Dear design office,

We build automatic welding cells for makers of steel furniture, trailers and farm machinery. We now want our own six-axis arc welding robot to stand in them, and expect to need 300 a year. It will weld mild steel with 1.2 mm wire under shielding gas, two shifts a day, among spatter and grinding dust.

The centre of the wrist must reach 1,435 mm from the swivel axis. The payload is 6 kg, with its centre of mass up to 100 mm beyond the tool flange. We need at least 300° of swivel, and the torch must tilt 120° either way. The three main axes must turn at 150°/s or more, and the three wrist axes at 350°/s or more. Repeatability should be within ±0.1 mm. If the power fails, the arm must hold its pose, and it must still know its position the next morning.

The robot stands on our steel pedestal, which is 400 mm wide and has M16 anchors on a 260 mm square. Nothing of the foot may overhang the sides. With a full spool the robot may weigh 230 kg at most, because of our hoist.

It has to carry its own wire feeder and a 15 kg spool to EN ISO 544, size S 300, since there is no room in the cell for a stand. Our air-cooled torches are rated 350 A at 60% duty. They have an 18 mm cable, and a mounting face with a 50 mm pilot recess and six M4 screws on an 83 mm circle. Today the torch cable keeps catching on fixtures, and that must stop.

Controller and welding source stand in their own cabinets. Their leads come to the back of the foot.

Kind regards,
Head of cell engineering

**Design reasoning**

**What 6 kg at 1,435 mm asks of the joints**

I set the shoulder 150 mm ahead of the swivel axis, the elbow 615 mm further on, and the wrist centre 640 mm along and 200 mm above the elbow. At full stretch that gives 150 + 615 + √(640² + 200²) = 1,435 mm.

The worst static case is the arm held out level. I estimate 27 kg for the lower arm, 31 for the elbow with the feeder, 10 for the fork, 3 for the wrist, and 9 for flange, torch and payload. The shoulder then holds 9.81 × (27 × 0.30 + 31 × 0.67 + 10 × 1.07 + 3 × 1.27 + 9 × 1.46) ≈ 550 N m, and the elbow, with each lever 0.615 m shorter, about 155. The bend axis holds 6 × 9.81 × 0.2 = 12 N m of payload.

A tenth of a millimetre at the flange, 1,385 mm from the shoulder, is 15 seconds of arc. So the main joints need reducers with little lost motion and their own preloaded bearings.

**A plain serial arm, with the spool low down**

A parallel linkage would let the elbow's 7.1 kg motor sit at the shoulder. That saves only 7.1 × 9.81 × 0.615 = 43 N m of the 550, and adds a rod, bearings and a rear crank. A serial arm without a balancer is enough.

The feeder has to be near the torch to push wire reliably, so it sits behind the elbow. The full spool could go there too, but 16 kg would add 97 N m at the shoulder, and only 234 N m of its rated torque is free. It goes on the turntable, and a thin conduit leads the wire up.

The lower arm stands on the right of a single upright. One casting between two reducer faces needs no second bearing to line up.

**Getting the torch cable out of the way**

A cable over the forearm is simple, but its loop is just what catches. I take it through the forearm and out through the flange. The roll axis then needs a hollow reducer. With a 44 mm bore it takes a sleeve of 36 mm bore, narrowed to 33 by its end bushes. The 18 mm cable fills the middle, and motor leads of up to 6 mm lie round it, since 18 + 2 × 6 = 30.

Wrist motors in the elbow would need nested shafts round that cable. Instead, two small motors lie crosswise in the fork's root, above the cable. Each is 96 mm long and the root is 154 wide, so they lie side by side and not end to end. A toothed belt in each cheek drives a strain-wave reducer at the wrist. The right one bends the wrist. The left one turns the hollow flange shaft through a mitre pair, so every bend also turns the flange, and the controller has to subtract it.

**Six drives**

Joint torque is the lesser of the reducer's rating and motor × ratio × efficiency (0.8, or 0.7 through strain wave and belt or bevel).

- Swivel and shoulder: 8.3 N m × 121 × 0.8 = 803, so the cycloidal reducer's 784 N m rules. The shoulder needs 550.
- Elbow: 4 × 81 × 0.8 = 259, so 245 N m by the reducer, against 155.
- Roll: 1.27 × 50 × 1.6 × 0.7 = 71, so I count on 70 N m. With the wrist bent square it holds under 20.
- Bend: 0.48 × 50 × 1.5 × 0.7 = 25, so 21 N m by the reducer, against about 15 with the wrist's own weight.
- Twist: 0.48 × 50 × 0.7 = 16.8, so I count on 16 N m. Even a payload centred 100 mm off its axis would ask only 6 × 9.81 × 0.1 = 5.9.

At 190°/s the swivel motor turns at 190 / 6 × 121 = 3,830 rpm, and its limit is 4,500. That is above its rated 3,000, so full speed is for moves and not for steady running.

Twelve M8 screws at 55 mm radius and three M12 at 36 join each large output. Tightened to 24 and 55 kN, they hold 0.15 × (12 × 24 × 55 + 3 × 55 × 36) = 3,270 N m by friction, against a peak of 1,960. O-rings inside the screw circles keep grease off those faces.

**Iron below the elbow, aluminium beyond**

Base, turntable and lower arm are ductile iron, which is more than twice as stiff as aluminium, and their weight costs the shoulder little. Elbow housing, fork and wrist body are A356, because every kilogram there acts on a long lever.

At 300 a year, sand casting suits these hollow shapes. Welded boxes would need many plates and stress relief, and die-casting tools would not be used enough. The castings mostly have 1 to 1.5° of draft and 3 mm of machining stock, with walls of 8 mm in the turntable, 7 in the lower arm and 6 in the elbow. Round pieces are turned, brackets and flat covers laser-cut and, where needed, bent, and the spool cover is thermoformed. The pan under the wrist motors is printed in PA12, as its shape would need a mould with slides.

**Six lines across the swivel**

The swivel motor stands on its reducer's axis, which saves a gear stage but blocks the centre. So two power trunks, signal trunk, welding cable, gas hose and feeder lead roll in two bands round the pedestal, inside a 280 mm drum. For 170° of swivel the rolling bend travels only 85°.

The welding cable has 70 mm² of copper. 350 A at 60% duty is 271 A effective, or 3.9 A/mm². It climbs the lower arm on a rail of its own. Gas, feeder lead and motor leads run under it in one 26 mm harness. Spool, feeder and torch are insulated from the castings.

**Bought parts**

Motors with brakes and multi-turn encoders, reducers, bevel gears, bearings, belts, seals, feeder, torch and connectors are bought. The reducers' hole patterns have to be matched to the make that is ordered.

**Building it and getting back in**

The turntable gets its swivel drive at the bench, is lowered onto the base and is screwed from below. Then come the shoulder drive, the lower arm and the elbow with its drives. The wrist is built on the bench and slides between the cheeks. Ground shims set its gears to 0.02 mm of backlash, which is 2 minutes of arc at their 33 mm radius. Wrist motors go in without leads and are plugged in from below.

For service, the belts lie behind screwed covers and the elbow's plugs behind a hatch. The cells that keep the turn counts are changed from outside, with the cabinet left on so that no count is lost. Whoever does it stands within the arm's reach, so the cabinet has a lockable switch that cuts off motors and brake coils but keeps the encoders fed. A pin or key through two holes or slots finds each axis's zero.

**Against the brief**

- Reach 1,435 mm: met.
- Payload 6 kg at 100 mm: met on static torque at every joint; cycle heating to be tested.
- Swivel 300°: met, 340°. Tilt 120°: met, ±135°.
- Speeds: met by motor speed and ratio; the slowest main axis has 170°/s and the slowest wrist axes 400°/s. Bending and twisting at 350°/s at once takes the twist motor to 700 / 6 × 50 = 5,830 rpm of its 6,000.
- Repeatability ±0.1 mm: to be tested.
- Holding the pose: every motor has a spring brake. The shoulder's must hold 550 / 121 = 4.5 N m, to be tested.
- Position overnight: met by three AA cells of about 2 Ah, as even 10 mA for 16 hours would take only 0.16 Ah. How often to change them must be worked out from the encoders' backup current.
- Pedestal: met. The anchors are on 260 mm, and the foot is 328 mm wide over its side lugs.
- Mass 230 kg: estimated at 190 to 205 with a full spool; to be weighed.
- Spool S 300: met, up to 103 mm wide.
- 350 A at 60%: met by the ratings of cable, terminal and power pin; heating to be tested.
- Torch cable clear of fixtures: not yet met at full tilt, where it bows out of the cheeks; elsewhere it runs inside the arm or between them. How far it bows out is to be tested, and the cheeks must be made deep enough to cover it, which adds some weight to the fork.
- Torch mount: pilot and screw circle met, with six M4 on 83 mm, through an insulating ring with a 50 mm spigot on each face. The screws' insulating bushes also need 5.6 mm holes in your torch's face, and the dowel a 4 mm one. Please tell us whether it has them; if not, it must be drilled.
- Leads at the back of the foot: met.
- Spatter and dust, two shifts: not yet met at the bend axis. Swivel, roll and flange have lip seals, shoulder and elbow those of their reducers. The bend axis has no seal of its own between wrist and cheeks, so each side must get a seal ring. The gap is 2.5 mm on the right but 5.5 on the left, over the two half rings that hold the bearing there, so both seats have to be worked out, and the seals' friction will take a little of the bend torque. Life in dust is to be tested, and that of reducers and moving cables at two shifts a day has to be worked out.

Weak spots that stay open:

- Bare welding lugs at foot and feeder, or a bare power pin, would be live within reach. So both lugs have rubber boots, and the pin has a moulded jacket 2.5 mm thick and a plastic lock nut. The screw that holds the wire liner lies 5 mm down a well in the jacket. The pin's gas nipple still stands 1 mm out of the jacket, bare and live round its hose, so a shrink sleeve must cover it from jacket to hose. The welding source must still be off before anyone pulls a boot back or works there.
- In the last few degrees of upward elbow travel the welding cable leans on the elbow, which moves with it. It is live and could chafe through, so it needs a guard there.
- With the arm drawn back, the wire conduit hangs in one spare turn. That could catch on a fixture, so it needs a hanger that takes up the slack.
- The heavy bosses that hold cables on turntable and lower arm may shrink inside; the first castings are to be cut open there, and any boss with cavities must be cored or chilled.

The model that follows doesn't yet have the nipple's sleeve, the welding cable's guard, the deeper cheeks, the conduit's hanger or the wrist seals. We won't release the robot for building until all five are settled: the sleeve and the guard protect your people, the cheeks and the hanger are needed for your fixtures, and the seals for your dust.

design.py (build123d, millimetres) builds the pieces and their assembly, and ends with product, the parts list, where each made piece names the folder of its shop programs. Its other words: bodies: what moves as one, the first standing still; joins: how the copies of a body hold; joints: a tree, each at 0 in the pose drawn; holds_by: the pair that keeps a setting, or hand, or load; couples: gears, screws, belts and cables; springs: their two ends; cables: drawn only; order: each copy with the way it comes from, and how far; show: about six seconds of the product at work; stands: false if it is held, hung or bolted down; mounted: what a wall, door or bench holds; yearly: how many are made in a year; spec: the ratings, loads, sizes and flows of such a product; drives: what moves each axis; tools: tool points with their payload; unit: two parts of one bought reducer or screw. Part 1 of 6:

FILE: design.py
"""Six-axis arc welding robot with a hollow wrist: 1,435 mm reach, 6 kg payload.

Each link is drawn in its own frame: x forward, y to the robot's left, z up.
"""

import math
from bisect import bisect
from dataclasses import dataclass
from functools import cache
from itertools import accumulate

from build123d import *


# ---------------------------------------------------------------- axes and pose
SHOULDER_X, SHOULDER_Z = 150, 450
LOWER_ARM, ELBOW_RISE, FOREARM, FLANGE = 615, 200, 640, 100
LEAN, PITCH, BEND = 18.5, 12.5, 77.5  # lower arm back, forearm up, wrist down

BASE = Rot(0, 0, -90)
ARM = BASE * Pos(SHOULDER_X, 0, SHOULDER_Z) * Rot(0, -LEAN, 0)
ELBOW = ARM * Pos(0, 0, LOWER_ARM) * Rot(0, LEAN - PITCH, 0)
FORK = ELBOW * Pos(0, 0, ELBOW_RISE)
WRIST = FORK * Pos(FOREARM, 0, 0) * Rot(0, BEND, 0)

# ---------------------------------------------------------------- shop standards
STOCK, DRAFT, LEAD, EDGE_BREAK = 3, 1.5, 0.5, 0.3  # machining stock, foundry draft, lead-in chamfer, and what comes off open edges
SLIP, EASY, RUN = 0.04, 0.12, 0.1  # taken off a ground spigot, a turned or milled one, and one that turns
COARSE = {3: 0.5, 4: 0.7, 5: 0.8, 6: 1, 8: 1.25, 10: 1.5, 12: 1.75}
CLEAR = {3: 3.4, 4: 4.5, 5: 5.5, 6: 6.6, 8: 9, 10: 11, 12: 13.5}
FLUSH_HEAD = 2.24  # ISO 10642: the head, in diameters
CAP_HEAD = {3: (5.5, 2.5), 4: (7, 3), 5: (8.5, 4), 6: (10, 5), 8: (13, 6), 10: (16, 8), 12: (18, 10)}  # ISO 4762: head, key
CENTRE = ((0, 0),)
ZERO_PIN, ZERO_KEY = 6, 5  # an axis is at zero when a pin slips through its two holes, or a key into its two slots
WAYS = {"+X": (1, 0, 0), "-X": (-1, 0, 0), "+Y": (0, 1, 0), "-Y": (0, -1, 0), "+Z": (0, 0, 1), "-Z": (0, 0, -1)}


def facing(way, x=0.0, y=0.0, z=0.0):
    """The plane through a point that looks that way. Its own x is the link's x, or its y if it looks along x."""
    return Plane((x, y, z), x_dir=(0, 1, 0) if "X" in way else (1, 0, 0), z_dir=WAYS[way])


def polar(r, angle):
    return r * math.cos(math.radians(angle)), r * math.sin(math.radians(angle))


def circle(d, count, start=0.0):
    return tuple(polar(d / 2, start + 360 * k / count) for k in range(count))


def grid(us, vs):
    return tuple((u, v) for u in us for v in vs)


def flipped(points):
    """A pattern as the mating face sees it."""
    return tuple((u, -v) for u, v in points)


def box_corners(u0, u1, v0, v1, r):
    return (u0, v0, r), (u1, v0, r), (u1, v1, r), (u0, v1, r)


def swung(corners, angle):
    """Corners turned about the origin."""
    c, s = polar(1, angle)
    return tuple((c * u - s * v, s * u + c * v, *r) for u, v, *r in corners)


@dataclass(frozen=True)
class Seat:
    """A round machined face or bore: from stock above the plane to depth below it, outside inner. cored: what is open already."""

    plane: Plane
    d: float
    depth: float = 0
    stock: float = STOCK + 1
    inner: float = 0
    cored: float = 0
    fit: bool = False
    points: tuple = CENTRE


@dataclass(frozen=True)
class Pocket:
    """A machined flat or pocket inside corners (u, v, radius), moved out by grow. open: it has no wall, and is faced."""

    plane: Plane
    corners: tuple
    depth: float = 0
    stock: float = STOCK + 1
    grow: float = 0
    open: bool = False


@dataclass(frozen=True)
class Holes:
    """Drilled holes. pitch: tapped to depth. sink: a counterbore (d, depth). cone: a countersink. flat: no drill point. stock: what stands above the plane."""

    plane: Plane
    points: tuple
    d: float
    depth: float
    pitch: float = 0
    through: bool = False
    sink: tuple = ()
    ream: bool = False
    flat: bool = False
    stock: float = 0
    cone: float = 0


def tapped(plane, points, size, depth, through=False, pitch=0, **more):
    return Holes(plane, points, size, depth, pitch or COARSE[size], through, **more)


def clearance(plane, points, size, depth, sink=0, **more):
    return Holes(plane, points, CLEAR[size], depth, through=True, sink=(CAP_HEAD[size][0] + 1, sink) if sink else (), **more)


def wells(plane, points, size, depth):
    """Counterbores for the heads of screws whose holes are drilled from the other side."""
    return Holes(plane, points, CAP_HEAD[size][0] + 1, depth, flat=True)


def zero_slot(plane, r, angle, depth):
    """The slot for the key, from the radius r outward."""
    return Pocket(plane, swung(box_corners(r, r + 9, -ZERO_KEY / 2, ZERO_KEY / 2, 2), angle), depth, 0)


# ---------------------------------------------------------------- bought drives
@dataclass(frozen=True)
class Servo:
    """Flange face on z = 0, shaft toward +z, plugs toward +x."""

    frame: float
    body: float
    cap: tuple  # encoder: d, length
    pilot: tuple  # d, height
    bolts: tuple
    screw: int
    flange: float
    shaft: tuple  # d, length
    key: float  # 0: a flat
    ribs: bool = False


MAIN_SERVO = Servo(130, 140, (80, 45), (110, 6), circle(145, 4, 45), 8, 12, (22, 55), 6)
ELBOW_SERVO = Servo(130, 145, (80, 40), (110, 6), circle(145, 4, 45), 8, 12, (22, 55), 6, ribs=True)
ROLL_SERVO = Servo(60, 122, (54, 26), (50, 3), circle(70, 4, 45), 5, 7, (14, 30), 5, ribs=True)
WRIST_SERVO = Servo(40, 78, (38, 18), (30, 2.5), circle(46, 2, 45), 4, 5, (8, 25), 0)
WRIST_SOCKET, WRIST_PLUG, WRIST_PLUG_WIDTHS = (10, 4), (-8, 14, 11), (16, 12)  # length, height; back, front, height; for power and encoder


@dataclass(frozen=True)
class Cycloidal:
    """Mounting face on z = 0, output toward +z."""

    flange: tuple  # d, thickness
    spigot: tuple  # d, length
    collar: float
    output: tuple  # d, height of its face
    bolts: tuple
    screw: int
    sink: float
    output_bolts: tuple  # (points, size), ...
    dowel: tuple  # point, d
    motor: float  # from the motor's flange to the mounting face


# The reducers have the outside sizes and ratings of their size class, and not the hole pattern of one make
GROUPS, ELBOW_BOLT_R, ELBOW_BOLT_PITCH = (90, 210, 330), 36, 35
MAIN_REDUCER = Cycloidal(
    (190, 25), (150, 30), 35, (128, 41), tuple(polar(85.5, a + b) for a in (0, 90, 180, 270) for b in (30, 60)), 10, 11,
    ((tuple(polar(55, a + 16.5 * k) for a in GROUPS for k in (-1.5, -0.5, 0.5, 1.5)), 8), (tuple(polar(36, a) for a in GROUPS), 12)),
    (polar(45, 270), 10), 58)
ELBOW_REDUCER = Cycloidal(
    (140, 11), (112, 45), 11, (96, 16), circle(126, 8, 22.5), 6, 7,
    ((tuple(polar(ELBOW_BOLT_R, a + ELBOW_BOLT_PITCH * k) for a in (0, 180) for k in (-1, 0, 1)), 10),), (polar(ELBOW_BOLT_R, 90), 8), 105)
INPUT_D, INPUT_SEAT = 34, 18  # input gear's sleeve; its draw screw bears this far past the motor's shaft
RECESS = 4  # the outputs of J1 to J4 stand this deep in a pilot
PILOT_ROOM = 0.08  # E7 round the bought outputs of J1 to J4, so that output and dowel go in together
OUTPUT_RING, OUTPUT_GROOVE = (40, 2.5), (38, 45, 2)  # an O-ring in the pilot's floor keeps the grease inside the screws: bore, cord; inside, outside, depth


def ring_groove(plane):
    inner, d, depth = OUTPUT_GROOVE
    return Seat(plane, d, depth, 0, inner=inner)


# hollow strain-wave reducer, size 32: mounting face on z = 0, output toward +z
ROLL_FLANGE, ROLL_BODY, ROLL_OUTPUT, ROLL_INPUT, ROLL_BORE = (138, 12), (110, 32), (100, 20), (58, 50), 44
ROLL_BOLTS, ROLL_OUTPUT_BOLTS, ROLL_GEAR_BOLTS = circle(124, 8, 22.5), circle(66, 8, 22.5), circle(51, 6)
ROLL_DOWEL, ROLL_PIN = (polar(42, 90), 5), (polar(26, 90), 3)  # point, d: they clock the fork and the cable sleeve
ROLL_PIN_L, ROLL_PIN_DEPTH = 8, 5.5  # the sleeve's pin slips in by hand, so no press loads the reducer's bearing; the fork shuts it in
# strain-wave reducer, size 17, the same on both sides of the wrist
SMALL_FLANGE, SMALL_BODY, SMALL_OUTPUT, SMALL_SHOULDER, SMALL_SHAFT = (93, 6), (74, 15), (55, 29.5), 17, (8, 17.5)
SMALL_CIRCLE = 85
SMALL_BOLTS = tuple(polar(SMALL_CIRCLE / 2, 45 + 54 * k) for k in range(6))  # the belt leaves between the first and the last
ACCESS_HOLES, ACCESS_D = circle(SMALL_CIRCLE, 6), 6.5  # the screws of the ear bearing's keepers go in through these
SMALL_OUTPUT_BOLTS, MITRE_BOLTS, SMALL_DOWEL = circle(30, 6, 30), circle(47.5, 6), (polar(22, 90), 4)
MODULE, FACE_WIDTH = 1.5, 7  # all bevel gears
ROLL_BACKLASH, MITRE_BACKLASH = 0.15, 0.02  # the mitres follow their reducer, so they are lapped as a pair and shimmed to 2 minutes of arc
MITRE_TEETH, MITRE_FRONT, MITRE_SEAT, MITRE_BACK = 44, 29, 40.5, 53.5  # from the apex
GEAR_RELIEF = 3  # a ring gear's bore is this much wider in front of its screws' seats, so their counterbores open into it
ROLL_TEETH, ROLL_PINION_TEETH = 48, 30
THIN_BEARING = (55, 72, 9)  # 71811, and a four-point bearing of the same size
BELT_PITCH, BELT_WIDTH, BELT_BACK, SMALL_PULLEY, LARGE_PULLEY = 5, 9, 1.7, 16, 24  # HTD 5M
PULLEY_FACE, PULLEY_RIM = 10, 1
GROOVE_DEPTH, GROOVE_R, GROOVE_OFFSET, GROOVE_TIP = 2.1, 1.3, 0.3, 0.5  # ISO 13050 H5M: two root arcs beside the middle, and rounded tips
GROOVE_FLANK = {SMALL_PULLEY: 10, LARGE_PULLEY: 6}

# ---------------------------------------------------------------- base
FOOT, FOOT_T, ANCHORS, DATUM = 320, 20, 260, (84, 164)
FOOT_RELIEF, RELIEF_FROM = 1.5, 100  # the foot bears round its anchors, and is relieved between them
DRUM_D, DRUM_TOP = 304, 168
DRUM_BORE = 280
BOX_BACK, BOX_FRONT, BOX_W, BOX_H, HUMP_H = -284, -213, 308, 147, 153
BOX_FLOOR = 12
SWIVEL = facing("-Z", z=135)  # the J1 reducer's mounting face
SWIVEL_OUT = SWIVEL.origin.Z - MAIN_REDUCER.output[1]
OUTPUT_GRIP = 18
PANEL = facing("-X", BOX_BACK, 0, BOX_H / 2)
PANEL_T, PANEL_SIZE = 5, (300, 143)
PANEL_BOLTS = grid((-141, -47, 47, 141), (-63.5, 63.5))
SOCKETS, SOCKET_WINDOW, SOCKET_BOLTS = ((12, -21), (74, -21)), (35, 65), grid((-16, 16), (-41.5, 41.5))  # Han 10 B
WELD_TERMINAL, GAS_INLET, FEEDER_SOCKET, TERMINAL_D = (-96, 26), (-110, -44), (117, -38), 30
BOARD_AT, BOARD_SIZE, BOARD_R, BOARD_T, BOARD_LIFT = (-45, -9.5), (64, 90), 2, 1.6, 20
BOARD_BOLTS = grid((-28, 28), (-41, 41))
CELL_ROWS, HOLDER_PEGS, BOARD_PLUG = (26, 7, -12), ((-23.25, 6), (23.25, -6)), (17, -28)  # AA holders and JST XH header
BATTERY_AT, BATTERY_WINDOW, BATTERY_COVER = (BOARD_AT[0], BOARD_AT[1] - CELL_ROWS[1]), (53, 58), (60, 80, 2)  # the cells face outward, behind a cover of their own
BATTERY_BOLTS = grid((-18, 18), (-34.5, 34.5))
EARTH = (108, 42)
# The lines that cross J1: diameter, place in the two clamps, radius of the loop
TRUNKS = {"gas": (6, -42, 130), "weld": (16, -26, 118), "feeder": (5, -10, 106), "main power": (13, 9, 103), "arm power": (13, 26, 117), "signal": (11, 42, 130)}
TRUNK_CLAMP, TRUNK_BOLTS, BASE_CLAMP = (136, 24, 12), grid((-60, 60), (-7,)), facing("-X", -152, 0, 32)
ANGLE_T, ANGLE_BACK, ANGLE_TOP, ANGLE_EARS, ANGLE_BOLTS = 4, -192, 47, (52, 70), grid((-180,), (-60, 60))  # the bracket that holds this clamp on the base's floor
DRUM_FLOOR, SLIDE_RING, LINER_T, LINER_Z, LINER_ARC = FOOT_T - 4, (190, 264, 3), 1, (30, 150), 270
SLIDE_BOLTS = circle(222, 3)
DUST_SEAT, DRAIN_Z = (290, 4), 54
DRAIN_OUTLET = facing("+Y", -160, 101, DRAIN_Z)  # in the left wall
BUFFER_D, BUFFER_L, DOG_HALF = 26, 14, 17
SWIVEL_STOP = facing("+Z", -184, 0, HUMP_H + 1)  # the turntable's dog meets the buffer here at 170.6 degrees
SWIVEL_ZERO, ZERO_LUG = (0, 157), DRUM_TOP + 14  # the pin drops through a lug of the turntable into a rib of the base
BASE_CUTS = {
    "Foot": Pocket(facing("-Z"), box_corners(-300, 180, -180, 180, 10), open=True),
    "Relief under the box": Pocket(facing("-Z"), box_corners(BOX_BACK - 14, -FOOT / 2 - 1, -170, 170, 10), FOOT_RELIEF, 0),
    **{f"Relief at {a}": Pocket(facing("-Z"), swung(box_corners(RELIEF_FROM, DATUM[1] + 12, -DATUM[0] / 2 - 1, DATUM[0] / 2 + 1, 10), a), FOOT_RELIEF, 0) for a in (0, 90, 270)},
    "Clamp bracket holes": clearance(facing("-Z"), ANGLE_BOLTS, 5, BOX_FLOOR, 7),
    "Seat of the output screws": Seat(facing("-Z", z=SWIVEL_OUT - OUTPUT_GRIP), 127),
    "Anchor holes": Holes(facing("-Z"), grid((-ANCHORS / 2, ANCHORS / 2), (-ANCHORS / 2, ANCHORS / 2)), 18, FOOT_T, through=True),  # M16 anchors
    "Floor dowels": Holes(facing("-Z"), grid((-180,), (-138, 138)), 8, FOOT_T, through=True, ream=True),
    "Drain": tapped(facing("-Z", z=SWIVEL_OUT - OUTPUT_GRIP), CENTRE, 10, OUTPUT_GRIP, True),
    "Slide ring holes": tapped(facing("-Z"), flipped(SLIDE_BOLTS), 4, DRUM_FLOOR, True),
    **{f"M{size} output holes": clearance(facing("-Z", z=SWIVEL_OUT - OUTPUT_GRIP), points, size, OUTPUT_GRIP) for points, size in MAIN_REDUCER.output_bolts},
    "Rim": Seat(facing("+Z", z=DRUM_TOP), DRUM_D + 6, cored=DRUM_BORE - 2),
    "Dust seal seat": Seat(facing("+Z", z=DRUM_TOP), *DUST_SEAT, 0, cored=DRUM_BORE - 2),
    "Stop seat": Seat(SWIVEL_STOP, BUFFER_D + 10),
    "Stop hole": tapped(SWIVEL_STOP, CENTRE, 12, 16, True),
    "Zero hole": Holes(facing("+Z", z=HUMP_H), [SWIVEL_ZERO], ZERO_PIN, 10, ream=True, stock=1),
    "Pedestal": Seat(facing("+Z", z=SWIVEL_OUT + RECESS), 164),
    "Output pilot": Seat(facing("+Z", z=SWIVEL_OUT + RECESS), MAIN_REDUCER.output[0] + PILOT_ROOM, RECESS, 0, fit=True),
    "O-ring groove": ring_groove(facing("+Z", z=SWIVEL_OUT)),
    "Output dowel": Holes(facing("+Z", z=SWIVEL_OUT), flipped([MAIN_REDUCER.dowel[0]]), MAIN_REDUCER.dowel[1], 10, ream=True),
    "Panel face": Pocket(PANEL, box_corners(-170, 170, -90, 90, 10), open=True),
    "Panel holes": tapped(PANEL, PANEL_BOLTS, 5, 10),
    "Drain outlet seat": Seat(DRAIN_OUTLET, 26),
    "Drain outlet hole": tapped(DRAIN_OUTLET, CENTRE, 12, 10, True, 1),
}

# ---------------------------------------------------------------- swivel gear housing and turntable
DECK, DECK_PILOT, DECK_RING, HOUSING_FLANGE = 170, 170, 24, (232, 15)
DECK_BOLTS = circle(210, 8, 22.5)
SWIVEL_MOTOR = facing("-Z", z=SWIVEL.origin.Z + MAIN_REDUCER.motor).rotated((0, 0, 90))
SWIVEL_PLUG = facing("+Z", -71, 0, SWIVEL_MOTOR.origin.Z)  # grease goes in here by a stand pipe, and out at the base's left side
GEAR_HOUSING_CUTS = {
    "Reducer holes": tapped(SWIVEL, MAIN_REDUCER.bolts, 10, 20),
    "Deck holes": clearance(facing("-Z", z=DECK - HOUSING_FLANGE[1]), DECK_BOLTS, 10, HOUSING_FLANGE[1]),
    "Motor holes": tapped(facing("+Z", z=SWIVEL_MOTOR.origin.Z), MAIN_SERVO.bolts, 8, 16),
    "Grease hole": tapped(SWIVEL_PLUG, CENTRE, 6, MAIN_REDUCER.motor - MAIN_REDUCER.spigot[1] - 1, True),
}
UPRIGHT_R, UPRIGHT_RIGHT = 95, -43
IRON_WALL, WELL, WELL_BACK = 8, 136, -83
WELL_SIDE = ((WELL / 2, WELL / 2, 14), (-WELL / 2, WELL / 2, 14), (WELL_BACK, 22, 40))  # a wall all round the swivel motor shuts it off from the tray
UPRIGHT_LEFT = UPRIGHT_RIGHT + MAIN_REDUCER.motor
SHOULDER = facing("-Y", SHOULDER_X, UPRIGHT_RIGHT, SHOULDER_Z)
SHOULDER_MOTOR = facing("+Y", SHOULDER_X, UPRIGHT_LEFT, SHOULDER_Z)
# z, rear, front, right, left, fullness, narrowing toward the front
MOUND = [(DECK + 1, -149, 149, -149, 149, 2, 0), (200, -151, 155, -150, 150, 2, 0), (222, -146, 160, -144, 146, 2.1, 0.04),
         (250, -122, 174, -119, 130, 2.7, 0.15), (282, -80, 191, -94, 110, 3.5, 0.18), (305, -25, 201, -70, 94, 4.4, 0.12),
         (335, 35, 211, -50, 78, 5.5, 0.04), (362, 56, 217, -42, 68, 6, 0), (381, 60, 221, -39, 58, 6, 0)]
TRAY_TOP, TRAY_BOTTOM, TRAY_R, TRAY_SIDE, TRAY_FRONT, TRAY_RIM, TRAY_COVER_T, TRAY_NOTCH_R = 272, 188, 218, 168, -68, 13, 3, 86
LEDGE_Y, LEDGE_TOP = 120, TRAY_TOP + 10  # the raised left wing of the tray
TRAY_BOLTS = (*grid((-158, -88), (-160, LEDGE_Y - 9)), polar(207, 165), polar(207, 195))
DECK_CLAMP = facing("+Z", -125, 0, DECK + DECK_RING).rotated((0, 0, 90))  # the lines come up through the deck here
JUNCTION, JUNCTION_BOLTS, JUNCTION_POST = (46, 62, 32), grid((13,), (-25, 25)), 30
JUNCTION_AT = facing("+Z", -117, 31, DECK + DECK_RING + JUNCTION_POST)
TRAY_PORT, PORT_D = facing("+Z", -42, 104, TRAY_TOP + 2), 40  # the leads of the two big motors come up here
PORT_LEADS = ((10, (7, -6)), (10, (4, 8)), (5, (-6, -8)), (5, (-9, 3)))  # diameter, and place in the grommet
BLANKINGS = {"Right": facing("+Z", -42, -124, TRAY_TOP + 2), "Left": facing("+Z", -146, 150, LEDGE_TOP - 1)}  # spare cable entries
PLUG_WAY = TRAY_TOP + 8, box_corners(-50, 24, 40, 130, 8)  # room for the swivel motor's plug
SADDLE_TILT, SADDLE_SPAN, SADDLE_RISE, SADDLE_W, SADDLE_T = 17, 88, 33, 26, 4
SADDLE = facing("-Y", 6, -TRAY_SIDE, 239).rotated((0, 90 - SADDLE_TILT + 180, 0))
CUFF = Plane(SADDLE.origin + Vector(0, 25, 0) - SADDLE.y_dir * 18, x_dir=(0, 1, 0), z_dir=-SADDLE.y_dir)
WELD_GLAND = facing("-Y", -114, -TRAY_SIDE, 246)
SPOOL_SEAT, SPOOL_BOLTS = facing("+Y", -80, 180, 214), grid((-12, 12), (-11, 11))
STOP_R, STOP_W, STOP_ANGLES, DOG_ANGLES, STOP_FACE = 116, 28, (238.5, 290), (133.5, 95), -77  # the arm's buffers meet these lugs 1.5 degrees past its range
STOPS = facing("-Y", SHOULDER_X, STOP_FACE, SHOULDER_Z)
STOP_POINTS = tuple(polar(STOP_R, a) for a in STOP_ANGLES)
SHOULDER_ZERO, ZERO_PAD = (-42, 104), (-40, 6)  # from the shoulder's axis; the pad's two faces
SHOULDER_PLUG = facing("+Z", SHOULDER_X, 2, SHOULDER_Z + UPRIGHT_R - 2)
TURNTABLE_CUTS = {
    "Deck": Seat(facing("-Z", z=DECK), DRUM_D - 2, cored=DECK_PILOT - 8),
    "Deck pilot": Seat(facing("-Z", z=DECK), DECK_PILOT, DECK_RING + 1, 0, cored=WELL - 4, fit=True),
    "Deck holes": tapped(facing("-Z", z=DECK), DECK_BOLTS, 10, DECK_RING, True),
    "Trunk clamp holes": tapped(DECK_CLAMP.offset(-DECK_RING).reverse(), flipped(TRUNK_BOLTS), 5, DECK_RING, True),
    "Junction holes": tapped(JUNCTION_AT.offset(-DECK_RING - JUNCTION_POST).reverse(), JUNCTION_BOLTS, 5, DECK_RING, True),
    "Swivel zero hole": Holes(facing("-Z", z=ZERO_LUG), flipped([SWIVEL_ZERO]), ZERO_PIN, 18, through=True, ream=True, stock=1),
    "Shoulder zero hole": Holes(SHOULDER, [SHOULDER_ZERO], ZERO_PIN, ZERO_PAD[1] - UPRIGHT_RIGHT, through=True, ream=True, stock=1),
    "Upright's face": Pocket(SHOULDER, box_corners(-110, 110, -20, 130, 12)),
    "Reducer face": Seat(SHOULDER, MAIN_REDUCER.flange[0] + 7, stock=8, cored=100),
    "Reducer pilot": Seat(SHOULDER, MAIN_REDUCER.spigot[0], MAIN_REDUCER.spigot[1] + 1, 0, cored=100, fit=True),
    "Reducer holes": tapped(SHOULDER, MAIN_REDUCER.bolts, 10, 20),
    "Saddle seat": Pocket(SADDLE, box_corners(-62, 62, -26, 26, 10)),
    "Saddle holes": tapped(SADDLE, grid((-SADDLE_SPAN / 2, SADDLE_SPAN / 2), (0,)), 6, 11),
    "Gland seat": Seat(WELD_GLAND, 38),
    "Gland hole": tapped(WELD_GLAND, CENTRE, 25, 16, True, 1.5),
    "Motor face": Pocket(SHOULDER_MOTOR, box_corners(-110, 110, -130, 67, 10)),
    "Motor pilot": Seat(SHOULDER_MOTOR, MAIN_SERVO.pilot[0], 28, 0, cored=100, fit=True),
    "Motor holes": tapped(SHOULDER_MOTOR, MAIN_SERVO.bolts, 8, 16),
    "Spool bracket seat": Pocket(SPOOL_SEAT, box_corners(-35, 35, -35, 35, 10), open=True),
    "Spool bracket holes": tapped(SPOOL_SEAT, SPOOL_BOLTS, 8, 17),
    "Tray rim": Pocket(facing("+Z", z=TRAY_TOP), box_corners(-240, TRAY_FRONT + 2, -190, LEDGE_Y, 10), stock=16),
    "Tray holes": tapped(facing("+Z", z=TRAY_TOP), TRAY_BOLTS, 4, 9),
    "Port seat": Seat(TRAY_PORT, PORT_D + 11, stock=16, cored=PORT_D - 8),
    "Port": Seat(TRAY_PORT, PORT_D, 16, 0, cored=PORT_D - 8),
    **{f"{name} blanking seat": Seat(plane, 26, stock=8) for name, plane in BLANKINGS.items()},
    **{f"{name} blanking hole": tapped(plane, CENTRE, 16, plane.origin.Z - TRAY_TOP + 12, True, 1.5) for name, plane in BLANKINGS.items()},
    "Grease hole": tapped(SHOULDER_PLUG, CENTRE, 10, 40, True, stock=STOCK),
    "Cuff seat": Seat(CUFF, 46, stock=33),
    "Cuff hole": tapped(CUFF, CENTRE, 32, 18, True, 1.5),
}

# ---------------------------------------------------------------- lower arm
HUB_R, HUB_FACE = 85, -114
ARM_PARTING, ARM_WALL = -100, 7
ARM_IN = UPRIGHT_RIGHT - MAIN_REDUCER.output[1] + RECESS
ELBOW_RIGHT = -70
ARM_TOP_IN = ELBOW_RIGHT - ELBOW_REDUCER.output[1] + RECESS
# z, rear, front, outer side, inner side, fullness
ARM_ROWS = [(-20, -76, 76, -110, -86, 5), (10, -86, 82, -111, -85, 5), (50, -96, 71, -117, -84, 5), (100, -101, 41, -128, -85, 5),
            (150, -103, 16, -137, -86, 4.5), (200, -104, 4, -142, -87, 4), (300, -107, 1, -144, -88, 4), (400, -106, 3, -143, -87, 4),
            (450, -99, 11, -141, -86, 4), (500, -88, 26, -137, -85, 4), (550, -77, 45, -131, -85, 4.5), (675, -62, 62, -124, -85, 4.5)]
ARM_WINDOW = ((-72, 468, 10), (-17, 468, 14), (20, 558, 14), (-50, 558, 10))
ARM_SCOOP = ((-76, 72, 10), (40, 58, 8), (-14, 142, 14), (-76, 142, 10))
ARM_CORE_HOLES = ((-50, 205), (-53, 360))
CABLE_X, HARNESS_D, WELD_D = -56, 26, 16
SQUEEZE = 1  # every strap presses its cable so much flatter
CLAMP_FACE, CLAMPS_Z, WIDE_SPAN, NARROW_SPAN, CLAMP_W, CLAMP_T = -145, (218, 348), 56, 34, 20, 1.5
RAIL_FACE, RAIL_Z, RAIL_T, RAIL_W, RAIL_L, RAIL_CLAMPS = -191, 283, 6, 40, 300, (-137, 0, 137)
RAIL = facing("-Y", CABLE_X, RAIL_FACE, RAIL_Z)
RAIL_BOLTS = grid((-21, 21), (-19, 19))
RAIL_CHEEK = ((-70, box_corners(15, 44, -50, 50, 6)), (2, box_corners(16.5, 28, -27, 27, 4)))  # foot and top: height over the rail's seat, outline
WIDE_CLAMPS = facing("-Y", CABLE_X, CLAMP_FACE)
WIDE_BOLTS = grid((-WIDE_SPAN / 2, WIDE_SPAN / 2), CLAMPS_Z)
HUB, HUB_DISC = facing("-Y", y=HUB_FACE - 4), 134
TOP_HUB = facing("-Y", 0, -118, LOWER_ARM)
HUB_SINK, TOP_SINK = ARM_IN - RECESS - OUTPUT_GRIP - HUB.origin.Y, 10
KIDNEY = ((8, 22, 10), (27, 0, 20), (8, -22, 10), (30, -40, 10), (51, 0, 44), (30, 40, 10))  # the pocket round three elbow screws
ELBOW_ZERO = (-22, -83)  # from the elbow's axis, reached through the window
DOGS, DOG_POINTS = facing("+Y", y=ARM_IN), flipped([polar(STOP_R, a) for a in DOG_ANGLES])  # the buffers that meet the stops
ARM_CUTS = {
    "Shoulder face": Seat(facing("+Y", y=ARM_IN), 2 * HUB_R + 6, stock=5),
    "Shoulder pilot": Seat(facing("+Y", y=ARM_IN), MAIN_REDUCER.output[0] + PILOT_ROOM, RECESS, 0, fit=True),
    "Shoulder O-ring groove": ring_groove(facing("+Y", y=ARM_IN - RECESS)),
    "Shoulder dowel": Holes(facing("+Y", y=ARM_IN - RECESS), flipped([MAIN_REDUCER.dowel[0]]), MAIN_REDUCER.dowel[1], 10, ream=True),
    "Dog seats": Seat(DOGS, BUFFER_D + 6, points=DOG_POINTS),
    "Dog holes": tapped(DOGS, DOG_POINTS, 12, 19),
    "Shoulder zero hole": Holes(DOGS, flipped([SHOULDER_ZERO]), ZERO_PIN, 10, ream=True, stock=1),
    "Elbow zero hole": Holes(facing("+Y", 0, ARM_TOP_IN, LOWER_ARM), flipped([ELBOW_ZERO]), ZERO_PIN, 12, through=True, ream=True, stock=1),
    "Elbow face": Seat(facing("+Y", 0, ARM_TOP_IN, LOWER_ARM), 128),
    "Elbow pilot": Seat(facing("+Y", 0, ARM_TOP_IN, LOWER_ARM), ELBOW_REDUCER.output[0] + PILOT_ROOM, RECESS, 0, fit=True),
    "Elbow O-ring groove": ring_groove(facing("+Y", 0, ARM_TOP_IN - RECESS, LOWER_ARM)),
    "Elbow dowel": Holes(facing("+Y", 0, ARM_TOP_IN - RECESS, LOWER_ARM), flipped([ELBOW_REDUCER.dowel[0]]), ELBOW_REDUCER.dowel[1], 10, ream=True),
    "Hub face": Seat(HUB, HUB_DISC + 4, stock=8),
    **{f"M{size} shoulder holes": clearance(facing("+Y", y=ARM_IN - RECESS), flipped(points), size, OUTPUT_GRIP) for points, size in MAIN_REDUCER.output_bolts},
    **{f"M{size} shoulder wells": wells(HUB, points, size, HUB_SINK) for points, size in MAIN_REDUCER.output_bolts},
    "Shoulder grease outlet": tapped(HUB, CENTRE, 10, 14),
    "Shoulder grease way": Holes(HUB, CENTRE, 6, HUB_SINK + OUTPUT_GRIP, through=True),
    **{f"{name} screw pocket": Pocket(TOP_HUB, swung(KIDNEY, angle), stock=12) for name, angle in (("Front", 0), ("Rear", 180))},
    "Elbow holes": clearance(facing("+Y", 0, ARM_TOP_IN - RECESS, LOWER_ARM), flipped(ELBOW_REDUCER.output_bolts[0][0]), 10, 22),
    "Elbow wells": wells(TOP_HUB, ELBOW_REDUCER.output_bolts[0][0], 10, TOP_SINK),
    "Elbow outlet seat": Seat(TOP_HUB.offset(7), 14),
    "Elbow grease outlet": tapped(TOP_HUB.offset(7), CENTRE, 10, 14),
    "Elbow grease way": Holes(TOP_HUB.offset(7), CENTRE, 6, 39, through=True),
    "Clamp seats": Seat(WIDE_CLAMPS, 28, points=WIDE_BOLTS),
    "Clamp holes": tapped(WIDE_CLAMPS, WIDE_BOLTS, 5, 10),
    "Rail seat": Pocket(RAIL, box_corners(-50, 50, -50, 50, 10), open=True),
    "Rail holes": tapped(RAIL, RAIL_BOLTS, 5, 10),
}
ARM_TOOLING = Holes(WIDE_CLAMPS, ((0, 182), (0, 388), (20, 500)), 8, 62, through=True)  # behind the harness

# ---------------------------------------------------------------- elbow housing
ELBOW_LEFT = ELBOW_RIGHT + ELBOW_REDUCER.motor
BARREL_R, BARREL_BACK, BARREL_FRONT, WEDGE_HALF = 76, 75, 260, 33
BULKHEAD, ALLOY_WALL = (112, 122), 6
WEDGE = ((-77, -88, 38), (50, -88, 40), (259, 121, 12), (259, 160, 12), (150, 160, 12), (82, 88, 20), (-77, 88, 24))
# z, rear, front, right, left, fullness
WEB_ROWS = [(5, 70, 136, -26, 26, 4), (50, 72, 185, -35, 35, 4.5), (90, 80, 226, -44, 42, 4.5), (125, 84, 254, -54, 50, 4), (165, 86, 255, -62, 58, 4)]
# out to the right, rear, front, bottom, top, fullness
BULGE_ROWS = [(0, 84, 250, 88, 268, 3.6), (40, 85, 247, 91, 266, 3.6), (80, 86, 238, 94, 263, 3.6), (112, 88, 224, 97, 259, 3.6), (131, 91, 213, 100, 255, 3.6), (143, 98, 202, 107, 246, 3.5), (150, 116, 182, 128, 224, 3.2)]
BULGE_MID, RIGHTWARD = 180, Plane((0, 0, 0), x_dir=(0, -1, 0), z_dir=(0, 0, 1))
GLAND_ANGLE, NECK_R = 227, 25
NECK_FLARE = ((2, 0, NECK_R - 1), (-26, 4, 27), (-54, 19, 38), (-82, 38, 46))  # along the gland, toward the left, radius
ELBOW_GLAND = Plane((90, -136, 94), x_dir=(0, 1, 0), z_dir=(polar(1, GLAND_ANGLE)[0], 0, polar(1, GLAND_ANGLE)[1]))
ELBOW_REDUCER_AT, ELBOW_MOTOR = facing("-Y", y=ELBOW_RIGHT), facing("+Y", y=ELBOW_LEFT)
ROLL_APEX, ROLL_MOUNT = 150, 236
ROLL_MOTOR = facing("+Y", ROLL_APEX, BARREL_R, ELBOW_RISE)
MOUTH, BACK = facing("+X", BARREL_FRONT, 0, ELBOW_RISE), facing("-X", BARREL_BACK, 0, ELBOW_RISE)
BACK_BOLTS, BACK_COVER_H, BACK_BORE = circle(136, 6), 22, 122
GROMMET = facing("+Y", 108, 88, 48)
BRACKET_SEAT = facing("-X", -78)
BRACKET_BOLTS = grid((-12, 14), (-34, 38))
ELBOW_PLUG, ROLL_PLUG = facing("+Z", 0, 5, 86), facing("+Z", 172, 0, ELBOW_RISE + BARREL_R)
ROLL_OUTLET = facing("+Y", 207, BARREL_R, ELBOW_RISE)
ROLL_ZERO = (BARREL_R - 3.5, 235)  # radius and angle of the key's slots
SPARE_BOSSES, SPARE_POINTS = facing("-Y", y=-41), (polar(82, 80), polar(87, -2))  # the user's fittings go here
HATCH, HATCH_D, HATCH_BORE, HATCH_T, HATCH_BOLTS = facing("+Y", 160, 55, 93), 92, 70, 3, circle(81, 6, -10)  # the J3 and J4 plugs lie behind it
SLEEVE_D, SLEEVE_BORE, SLEEVE_BACK, SLEEVE_FRONT, SLEEVE_COLLAR = 42, 36, 106, 286, (56, 3)
SLEEVE_SEAL, FORK_SEAL = (SLEEVE_D, 55, 7), (120, 140, 7.5)
SLEEVE_LAND, SLEEVE_RING, SLEEVE_GROOVE = (ROLL_BORE - RUN, 241), (40, 2), (40.8, 245, 2.7)  # an O-ring seals its front end in the flexspline: d, from; bore, cord; d, from, width
LEAD_PLUG, PLUG_STUD = (11.6, 15.6, 34), 6.5  # a mated pair of 2 x 3 poles at 4.2 pitch, and the stud of its clip
PLUG_RIB, PLUG_RIB_SIZE, PLUG_PLACES = facing("+Y", 152, 4, 89.5), (16, 6), grid((0,), [17 * k for k in (-1.5, -0.5, 0.5, 1.5)])  # a cast rib holds them in a row, latches to the hatch
HATCH_PLUGS = [facing("-X", *PLUG_RIB.from_local_coords((*place, LEAD_PLUG[0] / 2))) for place in PLUG_PLACES]
ELBOW_CUTS = {
    "Reducer face": Seat(ELBOW_REDUCER_AT, 152, cored=100),
    "Reducer pilot": Seat(ELBOW_REDUCER_AT, ELBOW_REDUCER.spigot[0], ELBOW_REDUCER.spigot[1] + 1, 0, cored=100, fit=True),
    "Reducer holes": tapped(ELBOW_REDUCER_AT, ELBOW_REDUCER.bolts, 6, 14),
    "Zero hole": Holes(ELBOW_REDUCER_AT, [ELBOW_ZERO], ZERO_PIN, 10, ream=True, stock=1),
    "Spare seats": Seat(SPARE_BOSSES, 14, points=SPARE_POINTS),
    "Spare holes": tapped(SPARE_BOSSES, SPARE_POINTS, 6, 12),
    "Elbow motor face": Pocket(ELBOW_MOTOR, box_corners(-71, 71, -71, 71, 12)),
    "Elbow motor pilot": Seat(ELBOW_MOTOR, ELBOW_SERVO.pilot[0], 8, 0, cored=100, fit=True),
    "Elbow motor holes": tapped(ELBOW_MOTOR, ELBOW_SERVO.bolts, 8, 16),
    "Roll motor face": Pocket(ROLL_MOTOR, box_corners(-38, 38, -38, 38, 10)),
    "Roll motor pilot": Seat(ROLL_MOTOR, ROLL_SERVO.pilot[0], 36, 0, fit=True),
    "Roll motor holes": tapped(ROLL_MOTOR, ROLL_SERVO.bolts, 5, 11),
    "Grommet seat": Seat(GROMMET, 40),
    "Grommet hole": Holes(GROMMET, CENTRE, 25, 68, through=True),
    "Hatch face": Seat(HATCH, HATCH_D + 4, stock=8, cored=HATCH_BORE),
    "Hatch holes": tapped(HATCH, HATCH_BOLTS, 4, 9),
    "Plug clip holes": Holes(PLUG_RIB, PLUG_PLACES, PLUG_STUD, PLUG_RIB_SIZE[1], through=True, stock=1),
    "Roll outlet seat": Seat(ROLL_OUTLET, 24),
    "Roll grease outlet": tapped(ROLL_OUTLET, CENTRE, 10, 10, True),
    "Mouth": Seat(MOUTH, 2 * BARREL_R + 8, cored=100),
    "Zero slot": zero_slot(MOUTH, *ROLL_ZERO, 5),
    "Seal bore": Seat(MOUTH, FORK_SEAL[1], FORK_SEAL[2], 0, cored=100, fit=True),
    "Flange bore": Seat(MOUTH.offset(-FORK_SEAL[2]), ROLL_FLANGE[0], BARREL_FRONT - FORK_SEAL[2] - ROLL_MOUNT, 0, cored=100),
    "Roll reducer pilot": Seat(MOUTH.offset(ROLL_MOUNT - BARREL_FRONT), ROLL_BODY[0], 20, 0, cored=100, fit=True),
    "Roll reducer holes": tapped(MOUTH.offset(ROLL_MOUNT - BARREL_FRONT), ROLL_BOLTS, 5, 12),
    "Back face": Seat(BACK, 2 * BARREL_R + 6, cored=BACK_BORE - 8),
    "Cover pilot": Seat(BACK, BACK_BORE, 5, 0, cored=BACK_BORE - 8, fit=True),
    "Cover holes": tapped(BACK, BACK_BOLTS, 4, 9),
    "Sleeve seal seat": Seat(BACK.offset(BARREL_BACK - BULKHEAD[0]), SLEEVE_SEAL[1], SLEEVE_SEAL[2], 1, cored=44, fit=True),
    "Bracket seat": Pocket(BRACKET_SEAT, box_corners(-45, 45, -90, 90, 10), open=True),
    "Bracket holes": tapped(BRACKET_SEAT, BRACKET_BOLTS, 8, 14),
    "Elbow grease hole": tapped(ELBOW_PLUG, CENTRE, 10, 36, True, stock=STOCK),
    "Roll grease hole": tapped(ROLL_PLUG, CENTRE, 10, 14, True, stock=STOCK),
    "Gland seat": Seat(ELBOW_GLAND, 2 * NECK_R + 4),
    "Gland hole": tapped(ELBOW_GLAND, CENTRE, 32, 20, True, 1.5),
}

# ---------------------------------------------------------------- fork
TIP_R, FORK_MID, FORK_BACK, FORK_FLOOR = 57, 11, BARREL_FRONT + 1.5, 272  # the cheeks lie evenly about FORK_MID
CHEEK_GAP, BELT_FLOOR, CHEEK_RIM, COVER_OUT, MOTOR_SEAT = 62.5, 69, 77, 91, 59  # each from FORK_MID
COVER_EDGE = 8
COVER_WALL, RIM_W = 4, 6
CHEEK = ((268, 4, 14), (268, 101, 36), (398, 101, 120), (707, 46, TIP_R), (682, -74, TIP_R), (405, -3, 140), (330, 4, 60))
CHEEK_LUGS = (box_corners(480, 503, -34, -14, 5), box_corners(464, 486, 74, 93, 5))  # the casting is gripped by these
# x, bottom, top, left, right, fullness
NECK_ROWS = [(FORK_BACK - STOCK, -76, 76, -76, 76, 2), (278, -76, 76, -77, 75, 2.1), (304, -60, 76, -82, 66, 3), (330, -41, 72, -85, 62, 4.2), (366, -22, 64, -85, 62, 5.5), (412, -6, 50, -84, 61, 6), (432, 0, 40, -82, 59, 6)]
COVER_BOLTS = ((308, 93), (408, 90), (508, 74), (603, 57), (689.5, -11), (585, -41), (485, -16), (385, 7), (276, 24))
COVER_POST, POST_D = (541, 23), 13  # between the strands of the bend belt, 5 clear of its teeth; the narrower twist belt leaves no room for one
WRIST_MOTOR_Z, BEND_MOTOR_X, TWIST_MOTOR_X = 64, 319, 365
MOTOR_PLATE, MOTOR_PLATE_BOLTS = (70, 40, 4), grid((-28, 28), (0,))
MOTOR_LIFT = WRIST_SOCKET[1]  # a motor passes its window this much higher than it sits, which clears its sockets
CEILING, PAN_FLOOR, PAN_WALL, PAN_EAR = 37, 19.5, 2.5, 4  # the pan that shuts the motor room from below
PAN = ((FORK_FLOOR + 2.3, -35), (391, -35, 6), (391, 54, 6), (326, 54, 40), (FORK_FLOOR + 2.3, 43.5))
PAN_BOLTS = grid((399,), (FORK_MID - 38, FORK_MID + 38))
TIP_MARKS = grid((FORK_MID - 70, FORK_MID + 70), (-4, 22))  # two sighting dimples in the tip of each cheek
ROLL_OUT = ROLL_MOUNT + ROLL_OUTPUT[1]
FORK_BORE, FORK_SPOT = 48, 78
TRACK_BORE, TRACK_L, TRACK_PRESS = 112, 13, 0.08  # the steel ring that the fork seal runs on
BEND_ZERO = (polar(52.5, 25), 3)  # from the wrist's axis, and the pin; under the right cover


def cheek_plane(side, out, x=0.0, z=0.0):
    """Looks out of the right (-1) or left (1) cheek, so far from the fork's middle."""
    return facing("+Y" if side > 0 else "-Y", x, FORK_MID + side * out, z)


def seen(side, points):
    """Side-view points (x, z, ...) as the plane of that cheek has them."""
    return tuple((p[0], -side * p[1], *p[2:]) for p in points)


def cover_bolts(side):
    return seen(side, (*COVER_BOLTS, COVER_POST) if side < 0 else COVER_BOLTS)


def belt_angle(motor_x):
    return math.degrees(math.atan2(WRIST_MOTOR_Z, motor_x - FOREARM))


def small_reducer_at(side, motor_x):
    """The output looks into the fork, and the gap between the screws toward the motor."""
    u, v = polar(1, belt_angle(motor_x))
    return Plane(cheek_plane(side, BELT_FLOOR, FOREARM).origin, x_dir=(u, 0, v), z_dir=(0, -side, 0))


def cheek_cuts(side, name, motor_x):
    tip, seat = small_reducer_at(side, motor_x).reverse(), cheek_plane(side, MOTOR_SEAT, motor_x, WRIST_MOTOR_Z)
    return {
        f"{name} rim": Pocket(cheek_plane(side, CHEEK_RIM), seen(side, CHEEK), stock=12, grow=0.5),
        f"{name} cover holes": tapped(cheek_plane(side, CHEEK_RIM), cover_bolts(side), 3, 8),
        f"{name} reducer face": Seat(tip, SMALL_FLANGE[0] + 1, stock=CHEEK_RIM - BELT_FLOOR, cored=64),
        f"{name} reducer pilot": Seat(tip, SMALL_BODY[0], 8, 0, cored=64, fit=True),
        f"{name} reducer holes": tapped(tip, SMALL_BOLTS, 4, 7, True),
        f"{name} motor seat": Pocket(seat, box_corners(-38, 38, -22, 22, 5), stock=CHEEK_RIM - MOTOR_SEAT),
        f"{name} motor window": Pocket(seat, seen(side, box_corners(-22.5, 22.5, -21, 21 + MOTOR_LIFT, 4.5)), 11, CHEEK_RIM - MOTOR_SEAT),
        f"{name} motor plate holes": tapped(seat, MOTOR_PLATE_BOLTS, 4, 10, True),
    }


FORK_CUTS = {
    "Root face": Seat(facing("-X", FORK_BACK), 160, stock=13, inner=TRACK_BORE + TRACK_PRESS),
    "Roll zero slot": zero_slot(facing("-X", FORK_BACK), ROLL_ZERO[0], -ROLL_ZERO[1], 5),
    "Spigot face": Seat(facing("-X", ROLL_OUT - 4), 134, cored=40),
    "Output pilot": Seat(facing("-X", ROLL_OUT - 4), ROLL_OUTPUT[0] + PILOT_ROOM, 4, 0, cored=40, fit=True),
    "Cable bore": Seat(facing("-X", ROLL_OUT), FORK_BORE, FORK_FLOOR - ROLL_OUT + 4, 0, cored=40),
    "Output holes": clearance(facing("-X", ROLL_OUT), ROLL_OUTPUT_BOLTS, 6, FORK_FLOOR - ROLL_OUT + 2),
    "Output dowel": Holes(facing("-X", ROLL_OUT), flipped([ROLL_DOWEL[0]]), ROLL_DOWEL[1], 8, ream=True),
    "Bend zero hole": Holes(cheek_plane(-1, CHEEK_RIM, FOREARM), [BEND_ZERO[0]], BEND_ZERO[1], CHEEK_RIM - CHEEK_GAP, through=True, ream=True),
    **cheek_cuts(-1, "Right", BEND_MOTOR_X),
    **cheek_cuts(1, "Left", TWIST_MOTOR_X),
    "Access holes": Holes(small_reducer_at(1, TWIST_MOTOR_X).reverse(), ACCESS_HOLES, ACCESS_D, BELT_FLOOR - CHEEK_GAP, through=True),
    "Pan holes": tapped(facing("-Z", z=CEILING), flipped(PAN_BOLTS), 4, 10),
    "Tip marks": Holes(facing("+X", FOREARM + TIP_R - 5), TIP_MARKS, 3, 1, stock=5),
}
COVER_GRIP = 6


def cover_cuts(side):
    rim, top = cheek_plane(side, CHEEK_RIM), cheek_plane(side, CHEEK_RIM + COVER_GRIP)
    return {
        "Rim": Pocket(facing("-Y" if side > 0 else "+Y", 0, rim.origin.Y), seen(-side, box_corners(250, 715, -75, 115, 10)), open=True),
        "Pulley relief": Seat(cheek_plane(side, COVER_OUT - 3, FOREARM).reverse(), 48, stock=3),
        "Screw notches": Seat(top, 9, stock=9, points=seen(side, COVER_BOLTS)),
        **({"Well of the middle screw": Seat(top, 7, stock=9, points=seen(side, [COVER_POST]))} if side < 0 else {}),
        "Screw holes": clearance(top, cover_bolts(side), 3, COVER_GRIP),
    }

# ---------------------------------------------------------------- wrist (x along the torch)
WRIST_HALF, EAR_R, WRIST_END, PLATE_T, SLOT, SLOT_FLOOR = 60, 50, 84, 7, 42, 21
# x, bottom, top, left, right, fullness
WRIST_ROWS = [(-EAR_R, -50, 50, -74, 52, 6), (22, -51, 51, -74, 52, 5.5), (40, -59, 59, -74, 52, 4.2), (62, -63, 63, -74, 52, 3.6), (WRIST_END + STOCK, -58, 58, -74, 52, 3.8)]
TOOL_D, TOOL_T = 94, 8
WRIST_BORE, GEAR_ROOM = 40, 69
SHIM_T, SHIM_STOCK, NIP = 0.5, 0.8, 0.03  # each shim is ground from this stock to suit its place, so it sets 0.3 either way
PLATE_SPIGOT, GEAR_DRAW = WRIST_END - 2, 0.8  # both mitres stay this far off their shafts' ends, so they always clamp shim and bearing
BEARINGS_X = (MITRE_BACK + SHIM_T, PLATE_SPIGOT - SHIM_T - THIN_BEARING[2])
PRELOAD = 0.01  # the inner spacer is ground this much shorter than the outer, which loads the back-to-back pair with about 250 N
SHAFT_END = FORK_MID + BELT_FLOOR - SMALL_OUTPUT[1]  # the shafts of both mitres end this far from the wrist's centre
BEND_OUT = FORK_MID - BELT_FLOOR + SMALL_OUTPUT[1]
BEND_PILOT = SMALL_OUTPUT[1] - SMALL_SHOULDER - 1  # deep enough for the output to plug the gear room
SHAFT_SEAL, BORE_SEAL, BORE_SEAL_X = (60, 68, 4), (38, 48, 4), 64
PLATE = box_corners(FORK_MID - WRIST_HALF, FORK_MID + WRIST_HALF, -58, 58, 26)
PLATE_RING = (108, 1)  # stands round the flange
PLATE_BOLTS = grid((FORK_MID - 43, FORK_MID + 43), (-43, 43))
TOOL_BOLTS, TOOL_DOWEL, TOOL_DOWEL_DEPTH, TOOL_PILOT = circle(83, 6), polar(41.5, 90), 6.5, (50, 3)
WRIST_RIGHT, WRIST_LEFT, WRIST_FACE = facing("-Y", y=FORK_MID - WRIST_HALF), facing("+Y", y=FORK_MID + WRIST_HALF), facing("+X", WRIST_END)
EAR_STEP = BEARINGS_X[0] + THIN_BEARING[2]
# The ear bearing is clamped on the pinion's shaft and, by two half rings, on its shoulder in the wrist body. The mitres' thrust (135 N rated, 371 N peak)
#   so closes inside the wrist body, and the cheeks only follow. The keepers stay KEEPER_DRAW off their seat, so they always bear on the ring
KEEPER_D, KEEPER_BORE, KEEPER_T, KEEPER_LIP, KEEPER_GAP, KEEPER_DRAW, KEEPER_TURN = 94, 67, 5, 1.6, 1, 0.2, -4.5
KEEPER_SEAT = facing("+Y", y=EAR_STEP - KEEPER_DRAW)
WRIST_INLET, WRIST_OUTLET = Plane((61, -39, -49), x_dir=(0, 1, -1), z_dir=(2, -3, -3)), facing("+Z", 46, FORK_MID, 60)  # grease
TWIST_ZERO = (TOOL_D / 2 - 3.5, 270)  # radius and angle of the key's slots
WRIST_CUTS = {
    "Right face": Pocket(WRIST_RIGHT, box_corners(-65, 100, -70, 70, 10), open=True),
    "Reducer recess": Seat(WRIST_RIGHT, SMALL_BODY[0] + 2, BEND_OUT - BEND_PILOT - WRIST_RIGHT.origin.Y, 0),
    "Output pilot": Seat(facing("-Y", y=BEND_OUT - BEND_PILOT), SMALL_OUTPUT[0] + SLIP, BEND_PILOT, 0, fit=True),  # 55 F7: the bought output is a bearing seat, at its full size
    "Way in for the keepers": Pocket(WRIST_LEFT, box_corners(-58, 12, -68, 68, 10), WRIST_LEFT.origin.Y - KEEPER_SEAT.origin.Y),
    "Left face": Pocket(WRIST_LEFT, box_corners(-65, 100, -70, 70, 10), open=True),
    "Keeper seat": Seat(WRIST_LEFT, KEEPER_D + 1, WRIST_LEFT.origin.Y - KEEPER_SEAT.origin.Y, 0, cored=60),
    "Keeper holes": tapped(KEEPER_SEAT, swung(ACCESS_HOLES, KEEPER_TURN), 3, 8),
    "Ear bearing seat": Seat(KEEPER_SEAT, THIN_BEARING[1], THIN_BEARING[2] - KEEPER_DRAW, 0, cored=60, fit=True),  # H7
    "Pinion room": Seat(facing("+Y", y=BEARINGS_X[0]), GEAR_ROOM, BEARINGS_X[0] - SLOT / 2 - 4, 0),
    "Cap bore": Seat(facing("+Y", y=SLOT / 2 + 4), WRIST_BORE, 5, 0, fit=True),
    "Output holes": clearance(facing("-Y", y=BEND_OUT), flipped(SMALL_OUTPUT_BOLTS), 4, 6),
    "Output dowel": Holes(facing("-Y", y=BEND_OUT), flipped([SMALL_DOWEL[0]]), SMALL_DOWEL[1], -BEND_OUT - SLOT / 2, through=True, ream=True),
    "Zero hole": Holes(WRIST_RIGHT, [BEND_ZERO[0]], BEND_ZERO[1], 5, ream=True),
    "Screw wells": Holes(facing("+Y", y=-SLOT / 2), SMALL_OUTPUT_BOLTS, 8, 3.5, flat=True, stock=1),
    "Plate face": Pocket(WRIST_FACE, box_corners(-65, 90, -70, 70, 10), open=True),
    "Bearing bore": Seat(WRIST_FACE, THIN_BEARING[1], WRIST_END - BEARINGS_X[0], 0, cored=60, fit=True),
    "Gear room": Seat(facing("+X", BEARINGS_X[0]), GEAR_ROOM, BEARINGS_X[0] - SLOT_FLOOR - 4, 0, cored=34),
    "Cable hole": Seat(facing("+X", SLOT_FLOOR + 4), SLOT, 4.5, 0, cored=34, fit=True),
    "Plate holes": tapped(WRIST_FACE, PLATE_BOLTS, 5, 11),
    "Inlet seat": Seat(WRIST_INLET, 12, stock=7),
    "Grease inlet": tapped(WRIST_INLET, CENTRE, 6, 34, True),
    "Grease outlet": tapped(WRIST_OUTLET, CENTRE, 6, 29, True, stock=2),
}
PLATE_CUTS = {
    "Seal seat": Seat(facing("-X", PLATE_SPIGOT), SHAFT_SEAL[1], 7, 0, fit=True),
    "Shaft hole": Seat(facing("-X", WRIST_END + 5), SHAFT_SEAL[0] + 1, 3, 0),
    "Round the ring": Seat(WRIST_FACE.offset(PLATE_T), 170, PLATE_RING[1], 0, inner=PLATE_RING[0]),
    "Screw holes": clearance(facing("+X", WRIST_END + PLATE_T), PLATE_BOLTS, 5, PLATE_T, 4),
    "Zero slot": zero_slot(WRIST_FACE.offset(PLATE_T), *TWIST_ZERO, 2),
}
SHAFT_CUTS = {  # about z, from the wrist's centre
    "Tool holes": tapped(facing("+Z", z=FLANGE), TOOL_BOLTS, 4, TOOL_T, True),
    "Tool dowel": Holes(facing("+Z", z=FLANGE), (TOOL_DOWEL,), 4, TOOL_DOWEL_DEPTH, ream=True),
    "Zero slot": zero_slot(facing("+Z", z=FLANGE), *TWIST_ZERO, TOOL_T + 0.5),
    "Gear holes": tapped(facing("-Z", z=SHAFT_END), MITRE_BOLTS, 3, 8),
}

# ---------------------------------------------------------------- welding equipment
INSULATOR_T, MOUNT_SPLIT, BOOT_START, HOLDER_START, NECK_START, NECK_KNEE, NECK_BEND, NECK_D = 4, 140, 163, 214, 279, 379, 22, 19
CONDUIT_D, CONDUIT_START, CONDUIT_END, CONDUIT_PITCH, CONDUIT_GRIP = 36, 336, 524, 8, 14
BRACKET_T, BRACKET_WEB, BRACKET_TOP, BRACKET_LEFT, FEEDER_PAD_T = 6, -36, 118, 56, 4
BRACKET_LIP, BRACKET_NOTCH = 14, 5  # the web reaches the bending die's shoulder all along both bends, and its notch has a round root
BRACKET_SHELF = (-215, -12, BRACKET_TOP - 2 * BRACKET_T)  # from, to, and where its bend begins
BRACKET_FOOT = (-52, 56, BRACKET_SEAT.origin.X - 2 * BRACKET_T, 28)  # the same, and its free edge
SHELF_LIP, FOOT_LIP = BRACKET_SHELF[2] - BRACKET_LIP, BRACKET_FOOT[2] - BRACKET_LIP
BRACKET_SIDE = ((-215, BRACKET_SHELF[2]), (-215, 80, 6), (-187, 55, 6), (-183, 38, 6), (-128, -17, 6), (FOOT_LIP, -17, 3), (FOOT_LIP, -52, 3), (BRACKET_FOOT[2], -52), (BRACKET_FOOT[2], 56),
                (-104, 56, BRACKET_NOTCH), (-88, 78, 3), (-88, SHELF_LIP, 3), (BRACKET_SHELF[1], SHELF_LIP, 3), BRACKET_SHELF[1:])
FEEDER_BOLTS = grid((-168, -108), (-6, 36))
FEEDER_X, FEEDER_Y, FEEDER_TOP, FEEDER_KNOBS = (-196, -41), (-62, 52), 236, (-184, -48)
# A gland in a stay takes the welding cable's pull off the lug, and aims it forward so that it clears the lower arm through all of J3
STAY = Plane((-15, 0, BRACKET_TOP), x_dir=(*polar(1, -65), 0), z_dir=(0, 0, 1))
STAY_T, STAY_W, STAY_BACK, STAY_FRONT, STAY_RISE, STAY_HEAD, STAY_HOLE, STAY_BOLTS = 4, 20, -36, 44, 52, 40, 25.5, grid((-28, -10), (0,))
FEEDER_LUG, STAY_GLAND = (Plane(STAY.from_local_coords((out, 0, STAY_RISE)), x_dir=(0, 0, 1), z_dir=STAY.x_dir) for out in (22, STAY_FRONT))
